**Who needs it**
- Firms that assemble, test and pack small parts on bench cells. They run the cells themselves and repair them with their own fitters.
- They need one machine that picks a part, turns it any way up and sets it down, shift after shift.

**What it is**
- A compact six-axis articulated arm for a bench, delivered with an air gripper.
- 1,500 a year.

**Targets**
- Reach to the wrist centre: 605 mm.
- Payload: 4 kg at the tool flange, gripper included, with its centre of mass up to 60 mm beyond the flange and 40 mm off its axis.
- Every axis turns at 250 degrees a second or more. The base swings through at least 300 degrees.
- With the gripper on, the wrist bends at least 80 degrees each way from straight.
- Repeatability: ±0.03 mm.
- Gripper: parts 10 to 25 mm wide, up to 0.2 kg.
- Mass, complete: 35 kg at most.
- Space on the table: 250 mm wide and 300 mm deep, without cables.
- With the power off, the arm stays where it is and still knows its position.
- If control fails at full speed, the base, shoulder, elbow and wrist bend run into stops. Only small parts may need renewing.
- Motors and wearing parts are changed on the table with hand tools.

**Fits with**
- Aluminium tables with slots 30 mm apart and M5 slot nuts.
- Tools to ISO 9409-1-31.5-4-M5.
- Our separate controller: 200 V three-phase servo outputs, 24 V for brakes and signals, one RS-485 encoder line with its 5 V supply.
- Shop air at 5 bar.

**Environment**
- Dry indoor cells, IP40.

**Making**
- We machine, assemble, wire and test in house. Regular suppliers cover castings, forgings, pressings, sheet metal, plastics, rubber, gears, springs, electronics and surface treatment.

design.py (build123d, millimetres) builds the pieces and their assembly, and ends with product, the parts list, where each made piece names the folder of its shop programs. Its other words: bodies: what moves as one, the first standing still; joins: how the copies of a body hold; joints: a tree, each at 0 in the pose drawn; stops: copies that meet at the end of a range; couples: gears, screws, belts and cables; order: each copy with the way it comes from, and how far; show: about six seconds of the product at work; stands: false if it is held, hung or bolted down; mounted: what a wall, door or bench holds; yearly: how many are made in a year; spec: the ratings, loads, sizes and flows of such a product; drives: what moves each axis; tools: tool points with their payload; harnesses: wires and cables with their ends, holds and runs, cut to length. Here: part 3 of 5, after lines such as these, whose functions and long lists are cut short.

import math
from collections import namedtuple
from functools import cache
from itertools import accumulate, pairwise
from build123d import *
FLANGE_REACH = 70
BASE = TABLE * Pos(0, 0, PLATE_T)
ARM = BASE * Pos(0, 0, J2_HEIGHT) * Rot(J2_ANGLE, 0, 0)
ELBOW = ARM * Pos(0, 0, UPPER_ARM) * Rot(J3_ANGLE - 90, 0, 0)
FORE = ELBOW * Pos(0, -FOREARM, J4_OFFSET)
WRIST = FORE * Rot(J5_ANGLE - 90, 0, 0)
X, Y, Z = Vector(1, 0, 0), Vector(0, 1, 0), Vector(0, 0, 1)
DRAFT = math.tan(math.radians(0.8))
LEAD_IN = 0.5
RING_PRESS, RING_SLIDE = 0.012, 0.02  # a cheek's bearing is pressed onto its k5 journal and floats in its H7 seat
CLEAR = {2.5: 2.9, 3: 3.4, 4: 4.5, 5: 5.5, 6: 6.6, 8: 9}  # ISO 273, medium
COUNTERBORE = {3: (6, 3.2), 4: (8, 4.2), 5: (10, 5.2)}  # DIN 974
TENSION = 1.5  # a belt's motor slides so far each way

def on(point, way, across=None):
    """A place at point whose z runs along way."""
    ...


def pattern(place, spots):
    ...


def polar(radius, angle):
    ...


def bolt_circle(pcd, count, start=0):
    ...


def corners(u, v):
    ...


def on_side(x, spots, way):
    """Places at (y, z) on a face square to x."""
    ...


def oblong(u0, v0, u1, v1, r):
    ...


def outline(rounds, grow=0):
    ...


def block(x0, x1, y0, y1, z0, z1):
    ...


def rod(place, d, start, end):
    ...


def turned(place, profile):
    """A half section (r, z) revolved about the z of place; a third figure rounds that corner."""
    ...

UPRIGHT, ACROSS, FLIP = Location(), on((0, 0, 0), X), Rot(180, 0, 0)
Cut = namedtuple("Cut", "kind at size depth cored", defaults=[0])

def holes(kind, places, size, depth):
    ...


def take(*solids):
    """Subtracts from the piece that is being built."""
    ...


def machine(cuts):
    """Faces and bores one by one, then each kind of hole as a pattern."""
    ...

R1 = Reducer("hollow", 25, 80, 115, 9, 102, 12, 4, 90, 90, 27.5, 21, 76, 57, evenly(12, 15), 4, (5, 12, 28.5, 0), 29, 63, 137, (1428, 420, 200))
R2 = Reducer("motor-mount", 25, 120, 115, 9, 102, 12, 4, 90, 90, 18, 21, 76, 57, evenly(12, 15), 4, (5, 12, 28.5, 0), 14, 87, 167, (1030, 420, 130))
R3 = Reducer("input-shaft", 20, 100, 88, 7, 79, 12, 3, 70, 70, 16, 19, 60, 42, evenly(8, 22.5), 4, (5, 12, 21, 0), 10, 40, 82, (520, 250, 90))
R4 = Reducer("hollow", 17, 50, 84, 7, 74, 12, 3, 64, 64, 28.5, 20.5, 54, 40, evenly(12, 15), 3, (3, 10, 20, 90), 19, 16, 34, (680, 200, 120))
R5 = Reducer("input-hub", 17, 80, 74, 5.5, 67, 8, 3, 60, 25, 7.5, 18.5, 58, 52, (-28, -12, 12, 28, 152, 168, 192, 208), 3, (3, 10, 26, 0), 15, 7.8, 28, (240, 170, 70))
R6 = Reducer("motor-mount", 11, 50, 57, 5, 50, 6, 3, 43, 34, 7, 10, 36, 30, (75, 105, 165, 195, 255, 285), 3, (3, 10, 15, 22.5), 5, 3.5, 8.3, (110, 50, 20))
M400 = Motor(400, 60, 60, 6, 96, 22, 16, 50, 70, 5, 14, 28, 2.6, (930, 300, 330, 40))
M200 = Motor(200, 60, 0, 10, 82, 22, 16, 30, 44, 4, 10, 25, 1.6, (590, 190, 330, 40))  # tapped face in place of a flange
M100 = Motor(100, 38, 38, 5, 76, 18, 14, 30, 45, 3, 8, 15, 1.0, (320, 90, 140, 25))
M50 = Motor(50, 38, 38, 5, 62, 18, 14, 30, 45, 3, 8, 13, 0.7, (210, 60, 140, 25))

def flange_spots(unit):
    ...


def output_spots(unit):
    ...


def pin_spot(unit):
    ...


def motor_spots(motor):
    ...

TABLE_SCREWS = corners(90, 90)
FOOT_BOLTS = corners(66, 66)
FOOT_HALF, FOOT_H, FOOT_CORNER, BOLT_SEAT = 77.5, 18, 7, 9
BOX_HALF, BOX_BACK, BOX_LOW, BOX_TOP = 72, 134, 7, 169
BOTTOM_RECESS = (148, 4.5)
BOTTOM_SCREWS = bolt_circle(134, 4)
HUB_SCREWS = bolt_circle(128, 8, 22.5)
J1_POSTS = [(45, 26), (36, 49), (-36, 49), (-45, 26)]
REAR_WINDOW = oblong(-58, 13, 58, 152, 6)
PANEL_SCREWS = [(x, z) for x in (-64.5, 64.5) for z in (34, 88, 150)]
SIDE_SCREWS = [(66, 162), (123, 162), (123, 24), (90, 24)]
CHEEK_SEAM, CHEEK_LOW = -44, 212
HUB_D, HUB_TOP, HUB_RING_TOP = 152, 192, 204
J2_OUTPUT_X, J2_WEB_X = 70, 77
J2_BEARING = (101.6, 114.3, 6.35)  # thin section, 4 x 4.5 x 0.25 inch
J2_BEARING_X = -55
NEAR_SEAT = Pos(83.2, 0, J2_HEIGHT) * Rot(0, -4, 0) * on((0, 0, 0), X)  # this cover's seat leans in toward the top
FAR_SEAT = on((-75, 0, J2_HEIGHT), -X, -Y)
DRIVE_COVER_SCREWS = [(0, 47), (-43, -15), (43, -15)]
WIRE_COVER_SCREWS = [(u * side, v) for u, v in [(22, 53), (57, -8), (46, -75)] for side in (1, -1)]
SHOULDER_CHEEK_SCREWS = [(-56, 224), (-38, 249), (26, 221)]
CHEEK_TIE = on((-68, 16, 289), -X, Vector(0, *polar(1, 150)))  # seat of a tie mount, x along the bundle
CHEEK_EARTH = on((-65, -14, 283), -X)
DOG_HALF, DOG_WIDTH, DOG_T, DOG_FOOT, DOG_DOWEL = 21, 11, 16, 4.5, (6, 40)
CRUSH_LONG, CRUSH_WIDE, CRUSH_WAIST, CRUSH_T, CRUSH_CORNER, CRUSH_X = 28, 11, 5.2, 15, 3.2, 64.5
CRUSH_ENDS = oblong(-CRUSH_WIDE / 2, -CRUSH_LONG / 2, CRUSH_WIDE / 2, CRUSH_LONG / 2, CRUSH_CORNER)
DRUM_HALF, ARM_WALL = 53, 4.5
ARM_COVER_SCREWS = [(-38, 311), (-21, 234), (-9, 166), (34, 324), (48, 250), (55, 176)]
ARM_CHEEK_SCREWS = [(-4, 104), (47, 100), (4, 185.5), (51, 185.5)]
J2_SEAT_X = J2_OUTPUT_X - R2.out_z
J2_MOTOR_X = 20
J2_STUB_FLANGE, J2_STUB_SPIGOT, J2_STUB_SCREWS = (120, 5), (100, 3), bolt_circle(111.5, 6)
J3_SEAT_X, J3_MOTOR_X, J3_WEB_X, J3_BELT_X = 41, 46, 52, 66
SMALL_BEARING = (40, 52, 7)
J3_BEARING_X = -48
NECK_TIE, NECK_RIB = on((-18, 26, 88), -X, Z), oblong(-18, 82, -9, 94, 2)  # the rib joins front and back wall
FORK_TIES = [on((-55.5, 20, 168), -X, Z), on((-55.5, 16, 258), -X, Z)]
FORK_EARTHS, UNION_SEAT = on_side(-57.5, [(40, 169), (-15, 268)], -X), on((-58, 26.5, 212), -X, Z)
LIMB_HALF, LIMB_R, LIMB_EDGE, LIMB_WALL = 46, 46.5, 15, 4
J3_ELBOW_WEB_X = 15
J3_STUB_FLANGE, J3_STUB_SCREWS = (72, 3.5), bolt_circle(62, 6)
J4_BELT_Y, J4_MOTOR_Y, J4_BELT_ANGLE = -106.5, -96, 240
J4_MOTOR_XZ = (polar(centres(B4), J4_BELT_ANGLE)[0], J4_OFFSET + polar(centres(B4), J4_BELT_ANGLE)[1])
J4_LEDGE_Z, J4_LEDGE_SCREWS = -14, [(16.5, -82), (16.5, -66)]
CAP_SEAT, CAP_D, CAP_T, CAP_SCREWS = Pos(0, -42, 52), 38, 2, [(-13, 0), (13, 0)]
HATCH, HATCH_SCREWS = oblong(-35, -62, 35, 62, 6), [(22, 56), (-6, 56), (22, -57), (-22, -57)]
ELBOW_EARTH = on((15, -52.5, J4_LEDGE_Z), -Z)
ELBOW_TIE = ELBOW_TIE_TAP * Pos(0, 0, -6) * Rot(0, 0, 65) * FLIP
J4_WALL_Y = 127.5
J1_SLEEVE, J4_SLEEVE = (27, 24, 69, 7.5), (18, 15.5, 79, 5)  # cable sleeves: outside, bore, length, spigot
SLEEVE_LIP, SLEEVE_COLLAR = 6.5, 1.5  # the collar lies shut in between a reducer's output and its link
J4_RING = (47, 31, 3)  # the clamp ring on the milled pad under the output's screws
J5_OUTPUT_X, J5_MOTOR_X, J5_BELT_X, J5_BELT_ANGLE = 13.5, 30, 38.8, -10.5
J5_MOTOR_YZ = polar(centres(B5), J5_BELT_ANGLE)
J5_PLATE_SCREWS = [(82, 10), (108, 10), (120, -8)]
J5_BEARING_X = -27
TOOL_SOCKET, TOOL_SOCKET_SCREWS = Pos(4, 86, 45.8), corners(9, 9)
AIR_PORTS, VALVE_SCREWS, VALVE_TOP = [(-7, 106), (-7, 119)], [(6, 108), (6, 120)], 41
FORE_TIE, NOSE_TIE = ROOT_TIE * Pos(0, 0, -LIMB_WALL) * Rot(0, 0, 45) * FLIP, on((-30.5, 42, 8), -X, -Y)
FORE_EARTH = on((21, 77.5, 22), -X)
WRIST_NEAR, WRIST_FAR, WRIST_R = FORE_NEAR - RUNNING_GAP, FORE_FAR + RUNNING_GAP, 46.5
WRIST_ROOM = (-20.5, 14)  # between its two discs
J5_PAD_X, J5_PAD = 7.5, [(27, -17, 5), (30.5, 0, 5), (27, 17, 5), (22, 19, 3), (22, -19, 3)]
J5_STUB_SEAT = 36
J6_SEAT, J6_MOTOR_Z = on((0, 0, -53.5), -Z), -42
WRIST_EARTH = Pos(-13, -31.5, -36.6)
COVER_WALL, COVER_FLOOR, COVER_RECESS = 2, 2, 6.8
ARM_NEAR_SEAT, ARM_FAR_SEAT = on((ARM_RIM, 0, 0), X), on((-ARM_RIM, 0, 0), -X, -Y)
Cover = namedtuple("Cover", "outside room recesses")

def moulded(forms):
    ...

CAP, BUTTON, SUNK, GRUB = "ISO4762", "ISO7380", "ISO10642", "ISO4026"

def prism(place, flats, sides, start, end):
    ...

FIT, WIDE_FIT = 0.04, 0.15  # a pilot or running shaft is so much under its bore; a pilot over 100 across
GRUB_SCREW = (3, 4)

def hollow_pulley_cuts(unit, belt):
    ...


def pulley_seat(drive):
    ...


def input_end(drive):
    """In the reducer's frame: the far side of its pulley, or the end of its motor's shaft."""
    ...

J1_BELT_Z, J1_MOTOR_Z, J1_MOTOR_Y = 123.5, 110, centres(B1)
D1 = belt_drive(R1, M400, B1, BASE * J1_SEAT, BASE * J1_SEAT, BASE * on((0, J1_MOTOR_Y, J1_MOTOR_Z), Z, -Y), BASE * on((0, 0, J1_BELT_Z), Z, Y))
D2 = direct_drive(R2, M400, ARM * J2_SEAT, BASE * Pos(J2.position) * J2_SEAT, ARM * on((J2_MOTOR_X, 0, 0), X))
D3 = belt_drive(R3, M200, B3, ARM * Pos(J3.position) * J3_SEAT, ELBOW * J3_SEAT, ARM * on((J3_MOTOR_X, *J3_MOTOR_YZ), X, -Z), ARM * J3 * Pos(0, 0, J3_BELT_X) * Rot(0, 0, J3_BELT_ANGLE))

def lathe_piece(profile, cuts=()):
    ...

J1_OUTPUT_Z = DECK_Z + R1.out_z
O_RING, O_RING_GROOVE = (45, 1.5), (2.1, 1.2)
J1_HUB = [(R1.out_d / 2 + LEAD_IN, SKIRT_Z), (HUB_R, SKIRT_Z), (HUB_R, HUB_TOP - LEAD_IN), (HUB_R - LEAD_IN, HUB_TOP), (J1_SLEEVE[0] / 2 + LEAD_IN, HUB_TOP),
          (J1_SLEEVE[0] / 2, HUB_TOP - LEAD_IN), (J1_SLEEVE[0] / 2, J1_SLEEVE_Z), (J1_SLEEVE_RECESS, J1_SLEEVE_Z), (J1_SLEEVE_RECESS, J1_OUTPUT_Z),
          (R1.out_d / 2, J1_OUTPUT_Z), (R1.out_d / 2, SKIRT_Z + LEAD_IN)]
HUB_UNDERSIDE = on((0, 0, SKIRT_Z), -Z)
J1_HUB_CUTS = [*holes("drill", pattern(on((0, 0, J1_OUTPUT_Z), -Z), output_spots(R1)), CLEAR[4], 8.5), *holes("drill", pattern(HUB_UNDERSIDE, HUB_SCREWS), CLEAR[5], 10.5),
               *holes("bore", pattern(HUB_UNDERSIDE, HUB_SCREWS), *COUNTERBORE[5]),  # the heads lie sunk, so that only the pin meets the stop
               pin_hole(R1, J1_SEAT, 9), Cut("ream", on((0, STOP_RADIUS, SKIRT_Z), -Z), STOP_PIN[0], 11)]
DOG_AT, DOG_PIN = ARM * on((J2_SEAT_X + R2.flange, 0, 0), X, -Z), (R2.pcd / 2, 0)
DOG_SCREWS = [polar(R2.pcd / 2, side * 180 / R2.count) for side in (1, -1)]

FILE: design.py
CRUSH_SIDE = [CRUSH_ENDS[0], *[(CRUSH_WAIST / 2 + CRUSH_CORNER, side * (CRUSH_LONG / 2 - 8.7), -CRUSH_CORNER) for side in (-1, 1)], CRUSH_ENDS[1]]
CRUSH_RIM = CRUSH_SIDE + [(-u, -v, r) for u, v, r in CRUSH_SIDE]


@cache
def make_j2_crush_block():
    with BuildPart() as crush:
        extrude(outline(CRUSH_RIM), CRUSH_T, dir=Z)
    return crush.part


@cache
def make_stop_buffer(size, stud):
    with BuildPart() as buffer:
        add(rod(UPRIGHT, size[0], 0, size[1]))
        fillet(buffer.faces().sort_by(Axis.Z)[-1].edges(), 2)
        add(rod(UPRIGHT, stud[0], -stud[1], 0))
    return buffer.part


def make_j1_hub():
    width, depth = O_RING_GROOVE
    with BuildPart() as hub:
        add(lathe_piece(J1_HUB, J1_HUB_CUTS))
        with BuildSketch(Plane.XY.offset(J1_OUTPUT_Z)):
            Circle((sum(O_RING) + width) / 2)
            Circle((sum(O_RING) - width) / 2, mode=Mode.SUBTRACT)
        extrude(amount=depth, mode=Mode.SUBTRACT)
    return hub.part


def make_o_ring():
    with BuildPart() as ring:
        Torus(sum(O_RING) / 2, O_RING[1] / 2)
    return ring.part


SLEEVE_DRAFT, SLEEVE_PLAY, SLEEVE_ROOT = math.tan(math.radians(0.55)), 0.3, 0.7
SLEEVE_MOUTH = [(0.2, 0.5), (0.6, 0)]  # the flare at both ends: outward, back from the end


def sleeve_forms(size):
    """Outside, bore and flared lower mouth of a moulded, tapered cable sleeve. Its collar ends on z = 0, and its spigot stands above."""
    d, bore, length, spigot = size
    r, rim, taper, throat = (d - SLEEVE_PLAY) / 2, d / 2 + SLEEVE_LIP, SLEEVE_DRAFT * length, bore / 2 - SLEEVE_DRAFT * (length + spigot)
    return (turned(UPRIGHT, [(0, -length), (r - taper, -length), (r, -SLEEVE_COLLAR, SLEEVE_ROOT), (rim, -SLEEVE_COLLAR), (rim, 0), (r, 0, SLEEVE_ROOT),
                             (r - DRAFT * spigot, spigot), (0, spigot)]),
            turned(UPRIGHT, [(0, 1.5 - length), (throat, 1.5 - length), (bore / 2, spigot - 1.5), *[(bore / 2 + out, spigot - back) for out, back in SLEEVE_MOUTH], (0, spigot)]),
            [turned(UPRIGHT, [(0, 1.5 - length), (throat, 1.5 - length), *[(throat + out, back - length) for out, back in SLEEVE_MOUTH], (0, -length)])])


def make_j1_sleeve():
    return moulded(Cover(*sleeve_forms(J1_SLEEVE)))


def make_j4_sleeve():
    return moulded(Cover(*sleeve_forms(J4_SLEEVE)))


# A hollow journal on a flange whose outer face is z = 0. Pilot (diameter, from, to) and journal are ground in one holding
Stub = namedtuple("Stub", "flange pilot journal bore inner_chamfer", defaults=[1])
J2_STUB = Stub(J2_STUB_FLANGE, (J2_STUB_SPIGOT[0] - RING_SLIDE, -J2_STUB_FLANGE[1] - J2_STUB_SPIGOT[1], -J2_STUB_FLANGE[1]),
               (J2_BEARING[0] + RING_PRESS, -J2_BEARING_X - DRUM_HALF, J2_BEARING[2] - J2_BEARING_X - DRUM_HALF), 95, 0.1)  # the liner catches on this edge
J3_STUB = Stub(J3_STUB_FLANGE, (J3_STUB_FLANGE[0] - RING_SLIDE, -J3_STUB_FLANGE[1], 0),
               (SMALL_BEARING[0] + RING_PRESS, -J3_BEARING_X - LIMB_HALF, SMALL_BEARING[2] - J3_BEARING_X - LIMB_HALF), 34)
J5_STUB = Stub((44, 1), (J5_STUB_SEAT + 0.04, WRIST_FAR - WRIST_ROOM[0] - 1, -1),
               (SMALL_BEARING[0] + RING_PRESS, WRIST_FAR - 1 - J5_BEARING_X, SMALL_BEARING[2] + WRIST_FAR - 1 - J5_BEARING_X), 31)


def stub_profile(stub, stock=0):
    (pilot, foot, step), (journal, shoulder, end), rim, bore = stub.pilot, stub.journal, stub.flange[0] / 2, stub.bore / 2
    pilot, journal = pilot / 2, journal / 2
    flange = [(rim, step), (rim, 0)] if step else []
    return [(bore + stub.inner_chamfer, foot), (pilot - 0.3, foot), (pilot + stock, foot + 0.3 + stock), (pilot + stock, step), *flange, (journal + 1.5, 0), (journal + 1.5, shoulder), (journal + stock, shoulder),
            (journal + stock, end - LEAD_IN - stock), (journal - LEAD_IN, end), (bore + 1, end), (bore, end - 1), (bore, foot + stub.inner_chamfer)]


J2_STUB_CUTS = [*holes("drill", pattern(UPRIGHT, J2_STUB_SCREWS), CLEAR[3], 5.5), *holes("bore", pattern(UPRIGHT, J2_STUB_SCREWS), *COUNTERBORE[3])]
J3_STUB_CUTS = holes("sink", pattern(UPRIGHT, J3_STUB_SCREWS), 3, 4)
J2_STUB_AT, J3_STUB_AT = ARM * on((-DRUM_HALF, 0, 0), -X), ELBOW * on((-LIMB_HALF, 0, 0), -X)
J5_STUB_AT = WRIST * on((WRIST_FAR - J5_STUB.flange[1], 0, 0), -X)


def make_j2_stub():
    return lathe_piece(stub_profile(J2_STUB), J2_STUB_CUTS)


def make_j3_stub():
    return lathe_piece(stub_profile(J3_STUB), J3_STUB_CUTS)


def make_j5_stub():
    return lathe_piece(stub_profile(J5_STUB))


# The J2 loop rolls in a smooth liner that runs through the stub to the motor's wall; z = 0 is the stub's inner end.
# It is open toward the neck, so it springs in and its bead clicks behind the stub. Its floor lies round the motor's flange and carries the loop's tie
LINER_AT = J2_STUB_AT * Pos(0, 0, J2_STUB.pilot[1]) * Rot(0, 0, 180)
LINER_R, LINER_WALL, LINER_BEAD, LINER_MOUTH, LINER_GAP = J2_STUB.bore / 2 - 0.1, 1.5, 0.6, 17, (54, 65)  # the opening: width, degrees behind the top

LINER_END, LINER_LEDGE = -DRUM_HALF - J2_STUB.pilot[1] - J2_MOTOR_X, -0.3
LINER_FLOOR, LINER_SLOTS = LINER_END + M400.flange_t, (-42, -35)
LINER_TIE = Rot(0, 0, -15)


def liner_forms():
    """Outside, the room inside with the opening, and the hollow behind the floor with the tie's slots."""
    foot, top, bore, under = LINER_R + SLEEVE_DRAFT * LINER_END, LINER_R - SLEEVE_DRAFT * LINER_MOUTH, LINER_R - LINER_WALL, LINER_FLOOR - 2.5

    def tapered(rounds, narrow, wide):
        return Solid.make_loft([(Pos(0, 0, z) * outline(rounds, DRAFT * abs(z - narrow))).outer_wire() for z in (narrow, wide)], True)

    outside = turned(UPRIGHT, [(0, LINER_END), (foot, LINER_END), (LINER_R, -4.5), *[(LINER_R + LINER_BEAD, LINER_LEDGE + z) for z in (-1.3, 0)], (LINER_R, LINER_LEDGE),
                               (top, LINER_MOUTH), (0, LINER_MOUTH)])
    half = M400.flange / 2 + 0.3
    with BuildPart() as room:
        add(turned(UPRIGHT, [(0, LINER_FLOOR), (bore + SLEEVE_DRAFT * LINER_FLOOR, LINER_FLOOR, SLEEVE_ROOT), (bore + SLEEVE_DRAFT * LINER_MOUTH, LINER_MOUTH - 1.5),
                             *[(bore + 0.2 + out, LINER_MOUTH - back) for out, back in SLEEVE_MOUTH], (0, LINER_MOUTH)]))
        add(tapered(oblong(-half, -half, half, half, 6), LINER_END, LINER_FLOOR + 1))
        add(Rot(0, 0, LINER_GAP[1]) * tapered(oblong(-LINER_GAP[0] / 2, 10, LINER_GAP[0] / 2, 60, 2), LINER_END, LINER_MOUTH))
        add(outside, mode=Mode.INTERSECT)
    behind = turned(UPRIGHT, [(0, LINER_END), (foot - LINER_WALL, LINER_END), (foot - LINER_WALL - 0.1, under, SLEEVE_ROOT), (0, under)]) - room.part
    return outside, room.part, [behind, *[LINER_TIE * tapered(oblong(-2.5, v - 1, 2.5, v + 1, 0.5), LINER_FLOOR, under) for v in LINER_SLOTS]]


def make_j2_liner():
    return moulded(Cover(*liner_forms()))


# ISO 9409-1-31.5-4-M5. z = 0 is the tool's face, and +z runs into the tool.
TOOL = WRIST * on((0, 0, -FLANGE_REACH), -Z)
FLANGE_D, FLANGE_RECESS, FLANGE_PCD, FLANGE_DOWEL = 40, 20, 31.5, 5
FLANGE_T = FLANGE_REACH + J6_SEAT.position.Z - R6.out_z
FLANGE_THREADS, FLANGE_SCREWS = bolt_circle(FLANGE_PCD, 4, 45), output_spots(R6)
TOOL_FLANGE = [(R6.out_d / 2 + 0.3, -FLANGE_T - 2), (FLANGE_D / 2, -FLANGE_T - 2), (FLANGE_D / 2, -LEAD_IN), (FLANGE_D / 2 - LEAD_IN, 0), (FLANGE_RECESS / 2 + LEAD_IN, 0),
               (FLANGE_RECESS / 2, -LEAD_IN), (FLANGE_RECESS / 2, -FLANGE_T), (R6.out_d / 2, -FLANGE_T), (R6.out_d / 2, -FLANGE_T - 1.7)]
TOOL_FLANGE_CUTS = [*holes("tap", pattern(UPRIGHT, FLANGE_THREADS), 5, FLANGE_T + 2), Cut("ream", Pos(FLANGE_PCD / 2, 0), FLANGE_DOWEL, FLANGE_T + 2),
                    *holes("drill", pattern(UPRIGHT, FLANGE_SCREWS), CLEAR[3], 7), *holes("bore", pattern(UPRIGHT, FLANGE_SCREWS), *COUNTERBORE[3]),
                    Cut("ream", Pos(*pin_spot(R6)), R6.pin[0], FLANGE_T + 1)]


def make_tool_flange():
    return lathe_piece(TOOL_FLANGE, TOOL_FLANGE_CUTS)


SPACER_R, SPACER_H, SPACER_SKIRT, SPACER_WEB = 34, 38, 9.2, 6
SPACER_SCREWS, GRIPPER_DOWELS = corners(22, 17), [(-28, 0), (28, 0)]  # the dowels run through the plate into the gripper
SPACER_BEVEL = 1  # the seam against the wrist's nose
TOOL_SPACER = [(29, -SPACER_SKIRT), (SPACER_R - SPACER_BEVEL, -SPACER_SKIRT), (SPACER_R, SPACER_BEVEL - SPACER_SKIRT), (SPACER_R, SPACER_H - LEAD_IN), (SPACER_R - LEAD_IN, SPACER_H),
               (22, SPACER_H), (22, SPACER_WEB), (10, SPACER_WEB), (10, 0), ((FLANGE_D + FIT) / 2, 0), ((FLANGE_D + FIT) / 2, -3.5), (FLANGE_D / 2 + LEAD_IN, -4), (29, -4)]
TOOL_SPACER_CUTS = [*holes("drill", pattern(Pos(0, 0, SPACER_WEB), FLANGE_THREADS), CLEAR[5], SPACER_WEB + 0.5), Cut("ream", Pos(FLANGE_PCD / 2, 0, SPACER_WEB), FLANGE_DOWEL, SPACER_WEB + 1),
                    *holes("tap", pattern(Pos(0, 0, SPACER_H), SPACER_SCREWS), 4, 10), *holes("ream", pattern(Pos(0, 0, SPACER_H), GRIPPER_DOWELS), 4, 8)]


def make_tool_spacer():
    return lathe_piece(TOOL_SPACER, TOOL_SPACER_CUTS)


# ---------------------------------------------------------------- sheet pieces: the flat lies on z = 0
# rim: the outline's corners (u, v, r). holes: (u, v, d). slots: (u, v, width, angle). jig: holes drilled after cutting.
Sheet = namedtuple("Sheet", "t rim holes slots jig", defaults=[(), (), ()])


def disc(d):
    return [(0, 0, d / 2)]


def sized(spots, *size):
    return [(*spot, *size) for spot in spots]


def flat_of(sheet):
    with BuildSketch() as flat:
        if len(sheet.rim) == 1:
            Circle(sheet.rim[0][2])
        else:
            add(outline(sheet.rim))
        for u, v, d in sheet.holes:
            with Locations((u, v)):
                Circle(d / 2, mode=Mode.SUBTRACT)
        for u, v, width, angle in sheet.slots:
            with Locations((u, v)):
                SlotCenterToCenter(2 * TENSION, width, rotation=angle, mode=Mode.SUBTRACT)
    return flat.sketch


def cut_sheet(sheet):
    with BuildPart() as plate:
        extrude(flat_of(sheet), sheet.t, dir=Z)
        machine(sheet.jig)
    return plate.part


def bend_allowance(sheet):
    return math.pi / 2 * 1.38 * sheet.t  # square bend, inner radius one thickness, k 0.38


def bent_sheet(sheet, heel, half):
    """The tab below v = heel, half wide each side of u = 0, is bent square toward -z."""
    t, toe = sheet.t, heel - bend_allowance(sheet)
    hinge, blank = Axis((0, heel, -t), X), cut_sheet(sheet)
    with BuildPart() as bracket:
        add(blank)
        take(block(-half - 1, half + 1, -100, heel, 0, t))
        with BuildSketch(Plane.XZ.offset(-heel)):
            Rectangle(2 * half, t, align=(Align.CENTER, Align.MIN))
        revolve(axis=hinge, revolution_arc=90)
        add((Pos(0, heel - toe) * (blank & block(-half - 1, half + 1, -100, toe, 0, t))).rotate(hinge, 90))
    return bracket.part


GASKET_T, GASKET_GAP, GASKET_SPACER_D = 1.5, 1, 8  # foam against dust, free and squeezed; the screws clamp through shim rings
BOTTOM_PLATE = Sheet(2, disc(BOTTOM_RECESS[0] - 0.6), jig=holes("sink", pattern(Pos(0, 0, 2), BOTTOM_SCREWS), 3, 3))
BOTTOM_AT = BASE * on((0, 0, BOTTOM_RECESS[1]), -Z)
MAIN_SOCKET, SIGNAL_SOCKET, MAIN_SOCKET_D, AIR_INLET = (38, 82), (-39, 38), 28, (42, 36)  # seen from behind
EARTH_SCREW, EARTH_TERMINAL = (44, 128), (-44, 128)  # inside and outside
MAIN_SOCKET_SCREWS = corners(15, 15)
PANEL_RIM = oblong(-70, 9, 70, 167, 4)
PANEL_GASKET = Sheet(GASKET_T, PANEL_RIM, sized(PANEL_SCREWS, GASKET_SPACER_D))
SOCKET_SCREWS = [(u + du, v + dv) for u, v in (MAIN_SOCKET, SIGNAL_SOCKET) for du, dv in MAIN_SOCKET_SCREWS]
REAR_PANEL = Sheet(4, PANEL_RIM, [*sized(PANEL_SCREWS, CLEAR[4]), *sized([MAIN_SOCKET, SIGNAL_SOCKET], MAIN_SOCKET_D + 0.5), (*AIR_INLET, 12.5)],
                   jig=[*holes("tap", pattern(Pos(0, 0, 4), SOCKET_SCREWS), 3, 5.5), *holes("tap", pattern(Pos(0, 0, 4), [EARTH_SCREW, EARTH_TERMINAL]), 4, 5.5)])
GASKET_AT = BASE * on((0, BOX_BACK - (GASKET_T - GASKET_GAP) / 2, 0), Y, -X)
PANEL_AT = BASE * on((0, BOX_BACK + GASKET_GAP, 0), Y, -X)
PANEL_FACE = PANEL_AT * Pos(0, 0, REAR_PANEL.t)
BOARD_SIZE, BOARD_T, BOARD_HOLES = (92, 37), 1.6, [(42, 0), (-42, 14.5), (-42, -14.5)]
BOARD_CORNER, BOARD_YZ, STANDOFF = 3, (100.8, 108), (4.2, 8)
CELL_HOLDERS, HOLDER_PEGS = [(-17, 8.8), (-17, -8.8)], [(2.75, 6), (49.25, -6)]  # two AA holders
BOARD_POSTS = [(BOARD_YZ[0] + v, BOARD_YZ[1] + u) for u, v in BOARD_HOLES]
SIDE_PLATE = Sheet(1.5, sized(SIDE_SCREWS[::-1], 5), [*sized(SIDE_SCREWS, CLEAR[3]), *sized(BOARD_POSTS, STANDOFF[0])])
SIDE_AT = BASE * ACROSS * Pos(0, 0, BOX_HALF)
BOARD_AT = BASE * on((BOX_HALF + SIDE_PLATE.t - STANDOFF[1], *BOARD_YZ), -X, Z)
ELBOW_CAP = Sheet(CAP_T, disc(CAP_D), jig=holes("sink", pattern(Pos(0, 0, CAP_T), CAP_SCREWS), 3, 3))
HATCH_LID = Sheet(1.2, HATCH, sized(HATCH_SCREWS, CLEAR[3]))
# Steel rings spread the load of the output screws' heads over the castings
J2_CLAMP_RING = Sheet(2, disc(68), [(0, 0, 46), *sized(output_spots(R2), CLEAR[4])])
J3_CLAMP_RING = Sheet(2, disc(51), [(0, 0, 31), *sized(output_spots(R3), CLEAR[4])])
J4_CLAMP_RING = Sheet(J4_RING[2], disc(J4_RING[0]), [(0, 0, J4_RING[1])], jig=holes("drill", pattern(Pos(0, 0, J4_RING[2]), output_spots(R4)), CLEAR[3], J4_RING[2] + 0.5))
J5_CLAMP_PLATE = Sheet(2, [(26, -15, 2), (28, 0, 3), (26, 15, 2), (21, 15, 2), (21, -15, 2)], sized(output_spots(R5)[:4], CLEAR[3]))


def motor_plate(t, rim, motor, centre, slots):
    return Sheet(t, rim, [(*centre, motor.pilot + 0.2)], slots, holes("tap", pattern(Pos(*centre, t), motor_spots(motor)), motor.screw, t + 2))


# The J1 plate's tab hangs down beside the axis and takes the harness's first tie.
TAB_HEEL, TAB_HALF, TAB_END = 18, 5, -46
J1_PLATE_SIDE = [(TAB_HALF - 2, TAB_END + 2, 2), (TAB_HALF + 3, 22, -3), (49, 20, 4), (49, 55, 4), (37, 72, -5), (28, 119, 4)]
J1_MOTOR_PLATE = motor_plate(5, J1_PLATE_SIDE + [(-u, v, r) for u, v, r in J1_PLATE_SIDE[::-1]], M400, (0, J1_MOTOR_Y), sized(J1_POSTS, CLEAR[5], 90))
# The J4 bracket is drawn from its foot's middle: u runs toward the motor, v down from the ledge.
J4_BRACKET_AT = ELBOW * on((J4_LEDGE_SCREWS[0][0], J4_MOTOR_Y, J4_LEDGE_Z), -Y, -X)
FOOT_T, FOOT_HALF_WIDTH = 4, 7
J4_MOTOR_UV = (J4_LEDGE_SCREWS[0][0] - J4_MOTOR_XZ[0], J4_LEDGE_Z - J4_MOTOR_XZ[1])
J4_FOOT_SLOTS = [(0, FOOT_T * (3 - math.pi / 2 * 1.38) + J4_MOTOR_Y - y, CLEAR[4], 0) for _, y in J4_LEDGE_SCREWS]
J4_MOTOR_BRACKET = motor_plate(FOOT_T, [(-5, -33, 2), (5, -33, 2), (9, 2 * FOOT_T, -2), (11.5, 2 * FOOT_T, -2), (17.5, -11, 4), (47.5, -11, 4), (47.5, 19, 4), (-3, 19, 4)], M100, J4_MOTOR_UV, J4_FOOT_SLOTS)
J5_MOTOR_PLATE = motor_plate(3, [(112, -34, 4), (121.5, -14, 4), (121.5, 11, 4), (78.5, 11, 4), (78.5, -34, 4)], M50, J5_MOTOR_YZ, sized(J5_PLATE_SCREWS, CLEAR[3], J5_BELT_ANGLE))
# The lead bracket is a ring under the J6 reducer's screws. Its tab, on the wrist's far side, holds the tool's lead between J5 and J6,
# and passes between the forearm's cheek and the collar. It is drawn from the tab's middle line
LEAD_T, LEAD_HEEL, LEAD_TAB_HALF, LEAD_TAB_END, LEAD_TAB_TURN = 1.5, -41, 5, -63, -55
LEAD_RING_U, LEAD_RING_R = 29.5, 32.5
LEAD_TIE_V, LEAD_TILT = -57, 10
LEAD_ROOTS = [(LEAD_RING_U + u, v, -3) for u, v in (polar(LEAD_RING_R + 3.1, 180 - LEAD_TAB_TURN + side * 15) for side in (1, -1))]
LEAD_BRACKET = Sheet(LEAD_T, [(LEAD_TAB_HALF - 2, LEAD_TAB_END + 2, 2), (LEAD_TAB_HALF + 3, LEAD_HEEL + 0.5, -3), LEAD_ROOTS[0], (LEAD_RING_U, 0, LEAD_RING_R), LEAD_ROOTS[1],
                              (3 - LEAD_TAB_HALF, LEAD_HEEL + 0.5, 3), (2 - LEAD_TAB_HALF, LEAD_TAB_END + 2, 2)],
                     [(LEAD_RING_U, 0, R6.body + 0.5), *[(LEAD_RING_U + u, v, CLEAR[3]) for u, v in bolt_circle(R6.pcd, R6.count, 30 - LEAD_TAB_TURN)]],
                     [(u, LEAD_TIE_V + v, 1.6, LEAD_TILT) for u, v in bolt_circle(6, 2, 90 + LEAD_TILT)])
LEAD_BRACKET_AT = WRIST * Pos(0, 0, J6_SEAT.position.Z - R6.flange - LEAD_T) * Rot(0, 0, LEAD_TAB_TURN) * Pos(-LEAD_RING_U, 0)
LEAD_TIE = on((0, LEAD_HEEL - 2 * LEAD_T, LEAD_TIE_V - LEAD_HEEL + bend_allowance(LEAD_BRACKET) - LEAD_T), -Y, -X) * Rot(0, 0, LEAD_TILT)


def make_bottom_plate():
    return cut_sheet(BOTTOM_PLATE)


def make_rear_panel():
    return cut_sheet(REAR_PANEL)


def make_panel_gasket():
    with BuildPart() as gasket:
        add(cut_sheet(PANEL_GASKET))
        extrude(outline(REAR_WINDOW), GASKET_T, mode=Mode.SUBTRACT)
    return gasket.part


def make_side_plate():
    return cut_sheet(SIDE_PLATE)


def make_elbow_cap():
    return cut_sheet(ELBOW_CAP)


def make_hatch_lid():
    return cut_sheet(HATCH_LID)


def make_j2_clamp_ring():
    return cut_sheet(J2_CLAMP_RING)


def make_j3_clamp_ring():
    return cut_sheet(J3_CLAMP_RING)


def make_j4_clamp_ring():
    return cut_sheet(J4_CLAMP_RING)


@cache
def make_j5_clamp_plate():
    return cut_sheet(J5_CLAMP_PLATE)


def make_j1_motor_plate():
    return bent_sheet(J1_MOTOR_PLATE, TAB_HEEL, TAB_HALF)


def make_j4_motor_bracket():
    return bent_sheet(J4_MOTOR_BRACKET, 2 * FOOT_T, FOOT_HALF_WIDTH)


def make_lead_bracket():
    return bent_sheet(LEAD_BRACKET, LEAD_HEEL, LEAD_TAB_HALF)


def make_j5_motor_plate():
    return cut_sheet(J5_MOTOR_PLATE)


def make_encoder_board():
    with BuildPart() as board:
        with BuildSketch():
            RectangleRounded(*BOARD_SIZE, BOARD_CORNER)
            with Locations(*BOARD_HOLES):
                Circle(1.6, mode=Mode.SUBTRACT)
            with Locations(*CELL_HOLDERS), Locations(*HOLDER_PEGS):
                Circle(1.3, mode=Mode.SUBTRACT)
        extrude(amount=BOARD_T)
    return board.part


# ---------------------------------------------------------------- small bought parts
POST = (8, 30, 8, 12)  # hexagon standoff M5: across flats, length, stud, thread depth
TUBE, INNER_TUBE = 4, 3  # air hose to the tool, and inside the arm


@cache
def make_motor_post():
    flats, length, stud, deep = POST
    with BuildPart() as post:
        add([prism(UPRIGHT, flats, 6, 0, length), rod(UPRIGHT, 5, -stud, 0)])
        take(rod(UPRIGHT, 5, length - deep, length))
    return post.part


@cache
def make_board_standoff():
    with BuildPart() as standoff:
        add(rod(UPRIGHT, STANDOFF[0], 0, STANDOFF[1]))
        Hole(1.5)
    return standoff.part


TIE_MOUNT, MOUNT_FLOOR, TIE_WINDOW = (8, 12, 5), 1.2, (3.6, 1.4, 3.4)  # along, across, high; under its screw; the tie's way: width, height, level


@cache
def make_tie_mount():
    long, wide, high = TIE_MOUNT
    with BuildPart() as mount:
        Box(long, wide, high, align=(Align.CENTER, Align.CENTER, Align.MIN))
        take(block(-long, long, -3.2, 3.2, MOUNT_FLOOR, high))
        Hole(CLEAR[3] / 2)
        with Locations((0, 0, TIE_WINDOW[2])):
            Box(TIE_WINDOW[0], wide, TIE_WINDOW[1], mode=Mode.SUBTRACT)
    return mount.part


HOSE_UNION, UNION_LUG, HOSE_UNION_AXIS = (9, 28), 2, on((0, -8, 5.5), X)  # beside its screw


def make_hose_union():
    d, length = HOSE_UNION
    with BuildPart() as union:
        extrude(outline([(0, 0, 3.5), (0, HOSE_UNION_AXIS.position.Y, 3.5)]), UNION_LUG, dir=Z)
        Hole(CLEAR[3] / 2)
        add(rod(HOSE_UNION_AXIS, d, -length / 2, length / 2))
        take(rod(HOSE_UNION_AXIS, 2, -2, 2), *[rod(HOSE_UNION_AXIS, INNER_TUBE, side, side * length / 2) for side in (1, -1)])
    return union.part


@cache
def make_gasket_spacer():
    with BuildPart() as ring:
        add(rod(UPRIGHT, GASKET_SPACER_D, -GASKET_GAP, 0))
        Hole(2.05)
    return ring.part


LOCK_WASHER = (4.3, 8, 0.5)  # DIN 6798 A, pressed flat


@cache
def make_earth_lock_washer():
    bore, outside, thickness = LOCK_WASHER
    with BuildPart() as washer:
        with BuildSketch():
            Circle(outside / 2)
            Circle(bore / 2, mode=Mode.SUBTRACT)
            with PolarLocations(outside / 2, 11):
                Rectangle(2, 0.4, mode=Mode.SUBTRACT)
        extrude(amount=thickness)
    return washer.part


MAIN_SOCKET_FLANGE, MAIN_SOCKET_REAR = (38, 3), 10


def make_panel_socket(key):
    side, t = MAIN_SOCKET_FLANGE
    with BuildPart() as socket:
        with BuildSketch():
            RectangleRounded(side, side, 4)
            with Locations(*MAIN_SOCKET_SCREWS):
                Circle(CLEAR[3] / 2, mode=Mode.SUBTRACT)
        extrude(amount=t)
        add([rod(UPRIGHT, MAIN_SOCKET_D, -MAIN_SOCKET_REAR, 0), rod(UPRIGHT, 34, t, 20)])
        take(rod(UPRIGHT, 30, 7, 20))
        add(Rot(0, 0, key) * block(-1.5, 1.5, 13.5, 16, 7, 19))
    return socket.part


UNION_REAR, UNION_NUT = 14, (15, 2.5)


def make_air_inlet():
    with BuildPart() as union:
        add([prism(UPRIGHT, 15, 6, 0, 4), rod(UPRIGHT, 12, -UNION_REAR, 0), rod(UPRIGHT, 10, 4, 14)])
        Hole(INNER_TUBE / 2)
    return union.part


def make_air_inlet_nut():
    with BuildPart() as nut:
        add(prism(UPRIGHT, UNION_NUT[0], 6, 0, UNION_NUT[1]))
        Hole(6)
    return nut.part


VALVE = (-11.5, 20, 102, 126, 24, VALVE_TOP)
VALVE_INLET, VALVE_SOCKET = (16, 33), (-1, 30)  # x and z on its front


def make_valve():
    front = VALVE[2]
    with BuildPart() as valve:
        add(block(*VALVE))
        chamfer(valve.edges().filter_by(Axis.X).group_by(Axis.Y)[-1], 1.5)
        for spots, d, deep in ((AIR_PORTS, 5, 5), (VALVE_SCREWS, 3, 6.5)):
            take([rod(at, d, -deep, 0) for at in pattern(Pos(0, 0, VALVE_TOP), spots)])
        take(rod(on((VALVE_INLET[0], front, VALVE_INLET[1]), Y), INNER_TUBE, 0, 12))
        with Locations((VALVE_SOCKET[0], front, VALVE_SOCKET[1])):
            Box(5.2, 6.4, 4.4, mode=Mode.SUBTRACT)  # JST GH 3
    return valve.part


ELBOW_AXIS, ELBOW_REACH, ELBOW_TURN, FITTING_D = 15, 18.5, -20, 9.5
ELBOW_HEXAGON = 9.5  # long, so that it stands 4.7 out of the forearm's wall and takes an open spanner


def push_in(hexagon, high):
    """An M5 stud, a hexagon so long, and a swivelling body with the tube's socket along +x at height high."""
    outlet = on((0, 0, high), X)
    with BuildPart() as fitting:
        add([rod(UPRIGHT, 5, -4, 0), prism(UPRIGHT, 8, 6, 0, hexagon), rod(UPRIGHT, 7, hexagon, high - 5), rod(UPRIGHT, FITTING_D, high - 5, high + 5)])
        chamfer(fitting.faces().sort_by(Axis.Z)[-1].edges(), 1)
        add(turned(outlet, [(0, 0), (3.5, 0), (3.5, 6), (4.5, 7), (4.5, ELBOW_REACH - 2.5), (3, ELBOW_REACH - 2.5), (3, ELBOW_REACH - 1.5), (4.5, ELBOW_REACH - 1.5), (4.5, ELBOW_REACH), (0, ELBOW_REACH)]))
        take(rod(UPRIGHT, 2.5, -4, high + 1.5), rod(outlet, 2, 0, 6), rod(outlet, TUBE, 6, ELBOW_REACH))
    return fitting.part


@cache
def make_air_elbow():
    return push_in(ELBOW_HEXAGON, ELBOW_AXIS)


THROTTLE_AXIS, THROTTLE_KNOB, KNOB_FLUTES = 14, (10, 4.5), 16


@cache
def make_speed_controller():
    (d, high), knob = THROTTLE_KNOB, Pos(0, 0, THROTTLE_AXIS + 5)
    with BuildPart() as throttle:
        add([push_in(4, THROTTLE_AXIS), rod(knob, d, 0, high)])
        take([rod(at, 1, 0, high) for at in pattern(knob, bolt_circle(d, KNOB_FLUTES, 180 / KNOB_FLUTES))])
    return throttle.part


SOCKET_FLANGE, SOCKET_BARREL, SOCKET_REAR = (24, 3), (14, 12), 7
PLUG_TURN, PLUG_AXIS, PLUG_REACH = 0, 24.5, 22
PLUG_BODY, PLUG_BARREL, PLUG_NUT, PLUG_LOBES = 17, 13, (17, 12), 6  # the gland nut: diameter, length


def make_tool_socket():
    side, t = SOCKET_FLANGE
    with BuildPart() as socket:
        with BuildSketch():
            RectangleRounded(side, side, 2)
            with Locations(*TOOL_SOCKET_SCREWS):
                Circle(CLEAR[3] / 2, mode=Mode.SUBTRACT)
        extrude(amount=t)
        add(rod(UPRIGHT, SOCKET_BARREL[0], -SOCKET_REAR, SOCKET_BARREL[1]))
        with Locations((0, 0, -SOCKET_REAR)):
            Box(6.4, 4.4, 6.4, mode=Mode.SUBTRACT)  # JST GH 4
    return socket.part


def make_tool_plug():
    outlet, (nut_d, nut_long) = on((0, 0, PLUG_AXIS), X), PLUG_NUT
    with BuildPart() as nut:
        with BuildSketch(Plane(outlet).offset(PLUG_REACH - nut_long)) as lobed:
            Circle(nut_d / 2)
            with PolarLocations(nut_d / 2 + 7, PLUG_LOBES):
                Circle(8, mode=Mode.SUBTRACT)
            fillet(lobed.vertices(), 2)
        extrude(amount=nut_long)
        fillet(nut.faces().sort_by(Axis.X)[-1].edges(), 1.5)
    with BuildPart() as barrel:
        add(rod(outlet, PLUG_BARREL, -PLUG_BODY / 2 - 0.5, PLUG_REACH - nut_long))
        fillet(barrel.faces().sort_by(Axis.X)[0].edges(), 4)
    with BuildPart() as latch:
        add(block(-PLUG_BODY / 2 - 2, 0, -4, 4, 12, PLUG_AXIS - 1))
        fillet(latch.edges(), 1)
    with BuildPart() as plug:
        with BuildSketch(Plane.XY.offset(6)):
            RectangleRounded(PLUG_BODY, PLUG_BODY, 5)
        extrude(amount=PLUG_AXIS - 6)
        fillet(plug.faces().sort_by(Axis.Z)[-1].edges(), 1.2)
        add([rod(UPRIGHT, 16.5, SOCKET_FLANGE[1], 6), barrel.part, nut.part, latch.part])
        take(rod(UPRIGHT, SOCKET_BARREL[0], 0, SOCKET_BARREL[1] + 0.5))
    return plug.part


# ---------------------------------------------------------------- the tool, in the flange's frame: +y is the front
COLLAR_R, COLLAR_TOP, COLLAR_FOOT, COLLAR_SLIT = 37, 7, 34, 2
COLLAR_NOTCH = (25, 7, 4)  # in its upper rim: angle, width, depth
EAR_ANGLE, EAR_REACH, EAR_HALF, EAR_SCREW = -38, 49, 5, (43.5, 17.5)
EAR_TOP = (9.5, 13.5)  # at its root and its tip: it slopes away, to pass the forearm with J5 at the end of its swing
EAR_AT = Rot(0, 0, EAR_ANGLE) * on((EAR_SCREW[0], EAR_HALF, EAR_SCREW[1]), Y)
# The pod is a hipped roof over a low rim. Its skin lies one edge radius outside these sections: depth, half width, reach, corner
POD = [(12.5, 12, 37, 7), (17.5, 20, 49, 13), (28, 24.5, 62, 6.5), (COLLAR_FOOT + 1, 24.7, 62.2, 6.5)]
POD_WALL, POD_EDGE = 2.5, 4
SENSOR_AT, SENSOR, SENSOR_SCREWS = Pos(0, 45, 26), (31, 12, 10), [(-12, 0), (12, 0)]
COLLAR_BORE = Cut("bore", on((0, 0, COLLAR_TOP), -Z), 2 * SPACER_R + FIT, 20, 2 * SPACER_R - 1)  # takes the draft out where the collar grips
SENSOR_COLLAR_CUTS = [*holes("tap", pattern(SENSOR_AT, SENSOR_SCREWS), 3, 8), Cut("drill", EAR_AT, CLEAR[4], 2 * EAR_HALF)]


def pod_roof(wall=0):
    with BuildPart() as roof:
        ConvexPolyhedron([(side * x, y, depth) for depth, half, reach, corner in POD for side in (1, -1) for x, y in [(half, 12), (half, reach - corner), (half - corner, reach)]])
        offset(amount=POD_EDGE - wall)
        split(bisect_by=Plane.XY.offset(COLLAR_FOOT), keep=Keep.BOTTOM)
    return roof.part


def ear_wedge(half, top, reach):
    """Square to the collar, with draft from its lower face."""
    with BuildPart() as wedge:
        loft([Rot(0, 0, EAR_ANGLE) * Pos(0, 0, z) * outline(oblong(25, -half, reach, half, 0.6), DRAFT * (z - 21)) for z in (top, COLLAR_FOOT)], ruled=True)
    return wedge.part


def sensor_collar_forms():
    taper, ear_side = DRAFT * (COLLAR_FOOT - COLLAR_TOP), Plane(Rot(0, 0, EAR_ANGLE) * Rot(90, 0, 0))

    def drum(top, foot):
        return turned(Rot(0, 0, 180), [(0, COLLAR_TOP), (top, COLLAR_TOP), (foot, COLLAR_FOOT), (0, COLLAR_FOOT)])

    with BuildPart() as ears:
        add(ear_wedge(EAR_HALF, EAR_TOP[0], EAR_REACH))
        with BuildSketch(ear_side):
            Polygon((COLLAR_R + 2, EAR_TOP[0]), (EAR_REACH, EAR_TOP[0]), (EAR_REACH, EAR_TOP[1]), align=None)
        extrude(amount=EAR_HALF + 2, both=True, mode=Mode.SUBTRACT)
    with BuildPart() as outside:
        add([pod_roof(), drum(COLLAR_R, COLLAR_R + taper), ears.part])
        angle, wide, deep = COLLAR_NOTCH
        with BuildSketch(Plane(Rot(0, 0, angle) * on((SPACER_R - 2, 0, COLLAR_TOP), X))):
            Trapezoid(wide, deep, 85, align=(Align.CENTER, Align.MIN))
        extrude(amount=8, mode=Mode.SUBTRACT)
    with BuildPart() as room:
        add(pod_roof(POD_WALL))
        take(drum(COLLAR_R + taper, COLLAR_R - taper), [turned(at, [(0, -9.4), (0.95, -9.4), (1.1, 0), (2.8, 0), (3.2, -20), (0, -20)]) for at in pattern(SENSOR_AT, SENSOR_SCREWS)])
        add([drum(SPACER_R - 0.6 * taper, SPACER_R + 0.4 * taper), ear_wedge(COLLAR_SLIT / 2, 0, 60)])
        with BuildSketch(ear_side):  # under the ears
            Polygon((COLLAR_R + 0.7, COLLAR_FOOT), (COLLAR_R + 1, 27), (60, 17), (60, COLLAR_FOOT), align=None)
        extrude(amount=EAR_HALF + 2, both=True)
    return outside.part, room.part


def make_sensor_collar():
    outside, room = sensor_collar_forms()
    with BuildPart() as collar:
        add(outside)
        take(room)
        machine([COLLAR_BORE, *SENSOR_COLLAR_CUTS])
    return collar.part


def make_part_sensor():
    with BuildPart() as sensor:
        with BuildSketch():
            RectangleRounded(*SENSOR[:2], 1)
            with Locations(*SENSOR_SCREWS):
                Circle(CLEAR[3] / 2, mode=Mode.SUBTRACT)
        extrude(amount=SENSOR[2])
        add(rod(Pos(3, 0), 9, SENSOR[2], SENSOR[2] + 1))  # lens
    return sensor.part


def make_collar_nut():
    with BuildPart() as nut:
        add([prism(UPRIGHT, 7, 6, 0, 3.2), rod(UPRIGHT, 6.6, 3.2, 5)])
        Hole(2)
    return nut.part


GRIPPER_PLATE, GRIPPER_SCREWS = (96, 48, 8), [(-41, 0), (41, 0)]
GRIPPER_PLATE_BEVEL, GRIPPER_PLATE_EDGE = 2, 1
GRIPPER_PLATE_RIM = [(x - math.copysign(du, x), y - math.copysign(dv, y), 1.5) for x, y in corners(GRIPPER_PLATE[0] / 2 - 1.5, GRIPPER_PLATE[1] / 2 - 1.5)
                     for du, dv in [(0, GRIPPER_PLATE_BEVEL), (GRIPPER_PLATE_BEVEL, 0)][::1 if x * y > 0 else -1]]
GRIPPER_PLATE_CUTS = [cut for places in (pattern(Pos(0, 0, GRIPPER_PLATE[2]), SPACER_SCREWS), pattern(FLIP, GRIPPER_SCREWS))
                      for cut in holes("drill", places, CLEAR[4], GRIPPER_PLATE[2] + 0.5) + holes("bore", places, *COUNTERBORE[4])]
GRIPPER_PLATE_CUTS += holes("drill", pattern(Pos(0, 0, GRIPPER_PLATE[2]), GRIPPER_DOWELS), 4.2, GRIPPER_PLATE[2] + 0.5)  # the dowels only pass through
GRIPPER_AT = TOOL * Pos(0, 0, SPACER_H + GRIPPER_PLATE[2])
GRIPPER, JAW = (88, 48, 25), (31, 38, 9)
JAW_OPEN, JAW_STROKE = 15, 12
JAW_RAIL = (12, 3)
# Both pistons push, 48 N on each finger at 5 bar. By friction alone the fingers are good for work pieces of 0.25 kg.
GRIP_FORCE = 48
SWITCH_GROOVE, GROOVE_MOUTH, JAW_SWITCH = (4, 5, 5), (0.8, 3.8), (0, 24)  # depth, width, level; depth and width between its lips; the switch's ends along it
SWITCH_SCREW = on((JAW_SWITCH[0] + 2.5, SWITCH_GROOVE[0] / 2, 0), Y)  # it bears on the groove's floor and lifts the switch against the lips
GROOVE_AT = Pos(0, (GRIPPER[1] - SWITCH_GROOVE[0]) / 2, SWITCH_GROOVE[2])
SWITCH_AT = GRIPPER_AT * GROOVE_AT
PISTON, PISTON_D, PISTON_ENDS, JAW_LUG = on((0, 9.5, 13), X), 12, (-10, 38), (24, 34)
PINION_D, PINION_ENDS = 2 * PISTON.position.Y - PISTON_D, (5, 21)
GRIPPER_PORTS = [on((GRIPPER[0] / 2, y, 12), X, -Y) * Rot(0, 0, -dip) for y, dip in ((-12, 0), (10, 28))]
FINGER_W, FINGER_FOOT, FINGER_BLADE, FINGER_CORNER, FINGER_HEEL = 40, (29, 8), (6, 45), 6, 3
FINGER_SECTION = [(0, 0), (FINGER_FOOT[0], 0), FINGER_FOOT, (FINGER_BLADE[0], FINGER_FOOT[1]), FINGER_BLADE, (0, FINGER_BLADE[1])]
FINGER_AT, FINGER_SCREWS = Pos(JAW_OPEN, 0, GRIPPER[2] + JAW[2]), [(19, -11), (19, 11)]
FINGER_CUTS = holes("sink", pattern(Pos(0, 0, FINGER_FOOT[1]), FINGER_SCREWS), 4, FINGER_FOOT[1] + 1)
JAWS = [GRIPPER_AT, GRIPPER_AT * Rot(0, 0, 180)]


def make_gripper_plate():
    with BuildPart() as plate:
        extrude(outline(GRIPPER_PLATE_RIM), GRIPPER_PLATE[2])
        chamfer(plate.faces().sort_by(Axis.Z)[0].edges(), GRIPPER_PLATE_EDGE)
        machine(GRIPPER_PLATE_CUTS)
    return plate.part


def jaw_drive(stroke=0, play=0):
    """A piston with its rack, and the lug that takes the jaw along."""
    _, y, z = PISTON.position
    return [rod(PISTON, PISTON_D + 2 * play, PISTON_ENDS[0] - stroke, PISTON_ENDS[1]), block(JAW_LUG[0] - stroke, JAW_LUG[1], y - 3 - play, y + 3 + play, z, GRIPPER[2] + 1)]


def pinion_steps(play):
    low, high = PINION_ENDS
    return [rod(UPRIGHT, PINION_D + play, low + 3, high - 3), rod(UPRIGHT, 3 + min(play, 0), low, high)]


def make_gripper_pinion():
    with BuildPart() as pinion:
        add(pinion_steps(-FIT))
    return pinion.part


def groove_bar(start, end, play=0):
    """The section of a switch groove, which opens toward +y."""
    (deep, wide, _), (lip, mouth) = SWITCH_GROOVE, GROOVE_MOUTH
    with BuildPart() as bar:
        add([block(start, end, play - deep / 2, deep / 2 - lip, (play - wide) / 2, (wide - play) / 2), block(start, end, 0, deep / 2, (play - mouth) / 2, (mouth - play) / 2)])
    return bar.part


def make_gripper_body():
    long, wide, high = GRIPPER
    with BuildPart() as body:
        Box(long, wide, high, align=(Align.CENTER, Align.CENTER, Align.MIN))
        # the switch lies in the front groove, the sensor's lead in the rear one
        take(*[Rot(0, 0, turn) * GROOVE_AT * groove_bar(-long, long) for turn in (0, 180)])
        with Locations((0, 0, high)):
            Box(long, JAW_RAIL[0] + 2 * FIT, 2 * (JAW_RAIL[1] + FIT), mode=Mode.SUBTRACT)
        with BuildSketch():  # one round and one long dowel hole
            with Locations(GRIPPER_DOWELS[0]):
                Circle(2)
            with Locations(GRIPPER_DOWELS[1]):
                SlotOverall(5, 4)
        extrude(amount=4.5, mode=Mode.SUBTRACT)
        take([rod(on((x, y, high / 2), Y), 2, -2, 2) for x, y in corners(39, wide / 2)])  # plugged air ways
        take([rod(on((x, y, high - 4), Y), 4, -5, 5) for x, y in corners(37, wide / 2)])  # side fixing holes
        take([rod(at, 4, 0, 7) for at in pattern(UPRIGHT, GRIPPER_SCREWS)])
        take(*[Rot(0, 0, turn) * room for turn in (0, 180) for room in jaw_drive(JAW_STROKE, FIT)])
        take(*pinion_steps(0.5))
        take(*[rod(at, d, -deep, 0) for at in GRIPPER_PORTS for d, deep in ((5, 5), (2.5, 24))])
    return body.part


@cache
def make_gripper_jaw():
    with BuildPart() as jaw:
        add(block(JAW_OPEN, JAW_OPEN + JAW[0], -JAW[1] / 2, JAW[1] / 2, GRIPPER[2] + FIT, GRIPPER[2] + JAW[2]))
        chamfer(jaw.edges().filter_by(Axis.X).group_by(Axis.Z)[0], 2)
        add(jaw_drive())
        add(block(JAW_OPEN, JAW_OPEN + JAW[0], -JAW_RAIL[0] / 2, JAW_RAIL[0] / 2, GRIPPER[2] - JAW_RAIL[1], GRIPPER[2] + 1))
        take([rod(at, 4, -JAW[2] + 0.4, 0) for at in pattern(FINGER_AT, FINGER_SCREWS)])
        take(rod(on((JAW_OPEN + JAW[0], 0, GRIPPER[2] + JAW[2] / 3), X), 3, -4, 0))  # oil hole
    return jaw.part


def make_jaw_switch():
    with BuildPart() as switch:
        add(groove_bar(*JAW_SWITCH, 0.2))
        take(rod(SWITCH_SCREW, 2.5, -SWITCH_GROOVE[0], 0))
    return switch.part


@cache
def make_finger():
    with BuildPart() as finger:
        with BuildSketch(Plane.XZ):
            Polygon(*FINGER_SECTION, align=None)
        extrude(amount=FINGER_W / 2, both=True)
        chamfer(finger.edges().filter_by(Axis.X).group_by(Axis.Z)[-1], FINGER_CORNER)
        chamfer(finger.edges().filter_by(Axis.Z).group_by(Axis.X)[-1], FINGER_HEEL)
        machine(FINGER_CUTS)
    return finger.part


# ---------------------------------------------------------------- screws and dowels
# Screws in metal are set with medium thread locker, but for the earth screws on their serrated washers
# body: one for all copies, or one for each. places lie on the face that is clamped, z toward the head
Fixing = namedtuple("Fixing", "body norm d length places washer", defaults=[False])


def raised(place, height, spots):
    return pattern(place * Pos(0, 0, height), spots)


def within(frame, places):
    return [frame * at for at in places]


def reducer_screws(drive, body, length, ring=0):
    return Fixing(body, CAP, drive.unit.screw, length, raised(drive.housing, drive.unit.flange + ring, flange_spots(drive.unit)))


def motor_screws(drive, body, length):
    return Fixing(body, CAP, drive.motor.screw, length, raised(drive.stator * FLIP, drive.motor.flange_t, motor_spots(drive.motor)))


def hollow_pulley_screws(drive, body, length):
    return Fixing(body, BUTTON, 3, length, [pulley_seat(drive) * cut.at for cut in hollow_pulley_cuts(drive.unit, drive.belt)])

def shaft_screw(drive, body, length):
    return Fixing(body, CAP, drive.motor.screw, length, [drive.cam * Pos(0, 0, input_end(drive) + drive.unit.bore / 4)])


def set_screw(pulley, shaft, body):
    return Fixing(body, GRUB, *GRUB_SCREW, [pulley * on((-shaft / 2 - GRUB_SCREW[1], 0, 0), -X)])


def cover_screws(seat, spots, body):
    return Fixing(body, BUTTON, 3, 6, raised(seat, COVER_FLOOR, spots))


J1_PLATE_AT, J5_PLATE_AT = BASE * Pos(0, 0, J1_MOTOR_Z), FORE * ACROSS * Pos(0, 0, J5_MOTOR_X)
GRIPPER_PLATE_AT, PANEL_EARTHS = TOOL * Pos(0, 0, SPACER_H), [PANEL_AT * Pos(*EARTH_SCREW) * FLIP, PANEL_FACE * Pos(*EARTH_TERMINAL)]
J2_RING_AT, J3_RING_AT = D2.output * Pos(0, 0, J2_WEB_X - J2_SEAT_X), D3.output * Pos(0, 0, J3_SEAT_X - J3_ELBOW_WEB_X)
J4_RING_AT, J5_CLAMPS = FORE * on((0, J4_WALL_Y, 0), -Y), [WRIST * on((J5_PAD_X, 0, 0), -X, Y * side) for side in (1, -1)]
FRAMES = {"shoulder": BASE, "upper arm": ARM, "elbow": ELBOW, "forearm": FORE, "wrist": WRIST}
# body, seat, and the height of the bundle's middle over the mount
TIES = {"cheek": ("shoulder", CHEEK_TIE, 5), "neck": ("upper arm", NECK_TIE, 5), "lower fork": ("upper arm", FORK_TIES[0], 5), "upper fork": ("upper arm", FORK_TIES[1], 5),
        "elbow": ("elbow", ELBOW_TIE, 5), "forearm": ("forearm", FORE_TIE, 3), "nose": ("forearm", NOSE_TIE, 3)}
EARTHS = {"lower fork": ("upper arm", FORK_EARTHS[0]), "upper fork": ("upper arm", FORK_EARTHS[1]), "elbow": ("elbow", ELBOW_EARTH),
          "forearm": ("forearm", FORE_EARTH), "wrist": ("wrist", WRIST_EARTH)}
TIE_SEATS, LINK_EARTHS = [[FRAMES[body] * seat for body, seat, *_ in table.values()] for table in (TIES, EARTHS)]
TIE_BODIES, EARTH_BODIES = [[body for body, *_ in table.values()] for table in (TIES, EARTHS)]
EARTH_SEATS, ON_WASHER = [*PANEL_EARTHS, BASE * CHEEK_EARTH, *LINK_EARTHS], Pos(0, 0, LOCK_WASHER[2])
FIXINGS = {
    "Table screw": Fixing("base", CAP, 5, 20, pattern(BASE, TABLE_SCREWS), True),
    "Foot bolt": Fixing("base", CAP, 8, 20, raised(BASE, BOLT_SEAT, FOOT_BOLTS), True),
    "Bottom plate screw": Fixing("base", SUNK, 3, 8, raised(BOTTOM_AT, BOTTOM_PLATE.t, BOTTOM_SCREWS)),
    "Rear panel screw": Fixing("base", BUTTON, 4, 12, pattern(PANEL_FACE, PANEL_SCREWS)),
    "Main socket screw": Fixing("base", BUTTON, 3, 6, raised(PANEL_FACE, MAIN_SOCKET_FLANGE[1], SOCKET_SCREWS)),
    "Earth screw": Fixing("base", CAP, 4, 5, [at * ON_WASHER for at in PANEL_EARTHS]),
    "Link earth screw": Fixing(EARTH_BODIES, CAP, 4, 5, [at * ON_WASHER for at in LINK_EARTHS]),
    "Tie mount screw": Fixing(TIE_BODIES, BUTTON, 3, 5, [at * Pos(0, 0, MOUNT_FLOOR) for at in TIE_SEATS]),
    "Hose union screw": Fixing("upper arm", BUTTON, 3, 6, [ARM * UNION_SEAT * Pos(0, 0, UNION_LUG)]),
    "Side plate screw": Fixing("base", BUTTON, 3, 6, raised(SIDE_AT, SIDE_PLATE.t, SIDE_SCREWS)),
    "Board screw": Fixing("base", BUTTON, 3, 6, raised(BOARD_AT, BOARD_T, BOARD_HOLES)),
    "J1 reducer screw": reducer_screws(D1, "base", 20),
    "J1 motor screw": motor_screws(D1, "base", 12),
    "J1 plate screw": Fixing("base", CAP, 5, 12, [at * FLIP for at in pattern(J1_PLATE_AT, J1_POSTS)], True),
    "J1 motor set screw": set_screw(D1.driver, M400.shaft, "J1 rotor"),
    "J1 pulley screw": hollow_pulley_screws(D1, "J1 input", 16),
    "J1 output screw": Fixing("shoulder", CAP, 4, 16, raised(BASE, HUB_TOP, output_spots(R1))),
    "Hub screw": Fixing("shoulder", CAP, 5, 16, raised(BASE * HUB_UNDERSIDE, -COUNTERBORE[5][1], HUB_SCREWS)),
    "Shoulder cheek screw": Fixing("shoulder", CAP, 5, 20, within(BASE, on_side(CHEEK_SEAM - 10, SHOULDER_CHEEK_SCREWS, -X))),
    "Shoulder earth screw": Fixing("shoulder", CAP, 4, 5, [BASE * CHEEK_EARTH * ON_WASHER]),
    "J2 output screw": Fixing("shoulder", CAP, 4, 16, raised(J2_RING_AT, J2_CLAMP_RING.t, output_spots(R2))),
    "Shoulder drive cover screw": cover_screws(BASE * NEAR_SEAT, DRIVE_COVER_SCREWS, "shoulder"),
    "Shoulder wire cover screw": cover_screws(BASE * FAR_SEAT, WIRE_COVER_SCREWS, "shoulder"),
    "J2 reducer screw": Fixing("upper arm", CAP, 4, 20, pattern(DOG_AT, flange_spots(R2)[1:-1])),
    "J2 dog screw": Fixing("upper arm", SUNK, 4, 25, raised(DOG_AT, DOG_FOOT, DOG_SCREWS)),
    "J2 motor screw": motor_screws(D2, "upper arm", 16),
    "J2 shaft screw": shaft_screw(D2, "J2 rotor", 12),
    "J2 stub screw": Fixing("upper arm", CAP, 3, 8, raised(J2_STUB_AT, -COUNTERBORE[3][1], J2_STUB_SCREWS)),
    "J3 reducer screw": reducer_screws(D3, "upper arm", 14),
    "J3 motor screw": Fixing("upper arm", CAP, 4, 16, raised(D3.stator, J3_WEB_X - J3_MOTOR_X, motor_spots(M200)), True),
    "J3 motor set screw": set_screw(D3.driver, M200.shaft, "J3 rotor"),
    "J3 input set screw": set_screw(D3.driven, R3.bore, "J3 input"),
    "Arm cheek screw": Fixing("upper arm", CAP, 4, 16, within(ARM, on_side(CHEEK_SEAM - 8, ARM_CHEEK_SCREWS, -X))),
    "Arm belt cover screw": cover_screws(ARM * ARM_NEAR_SEAT, ARM_COVER_SCREWS, "upper arm"),
    "Arm wire cover screw": cover_screws(ARM * ARM_FAR_SEAT, [(-y, z) for y, z in ARM_COVER_SCREWS], "upper arm"),
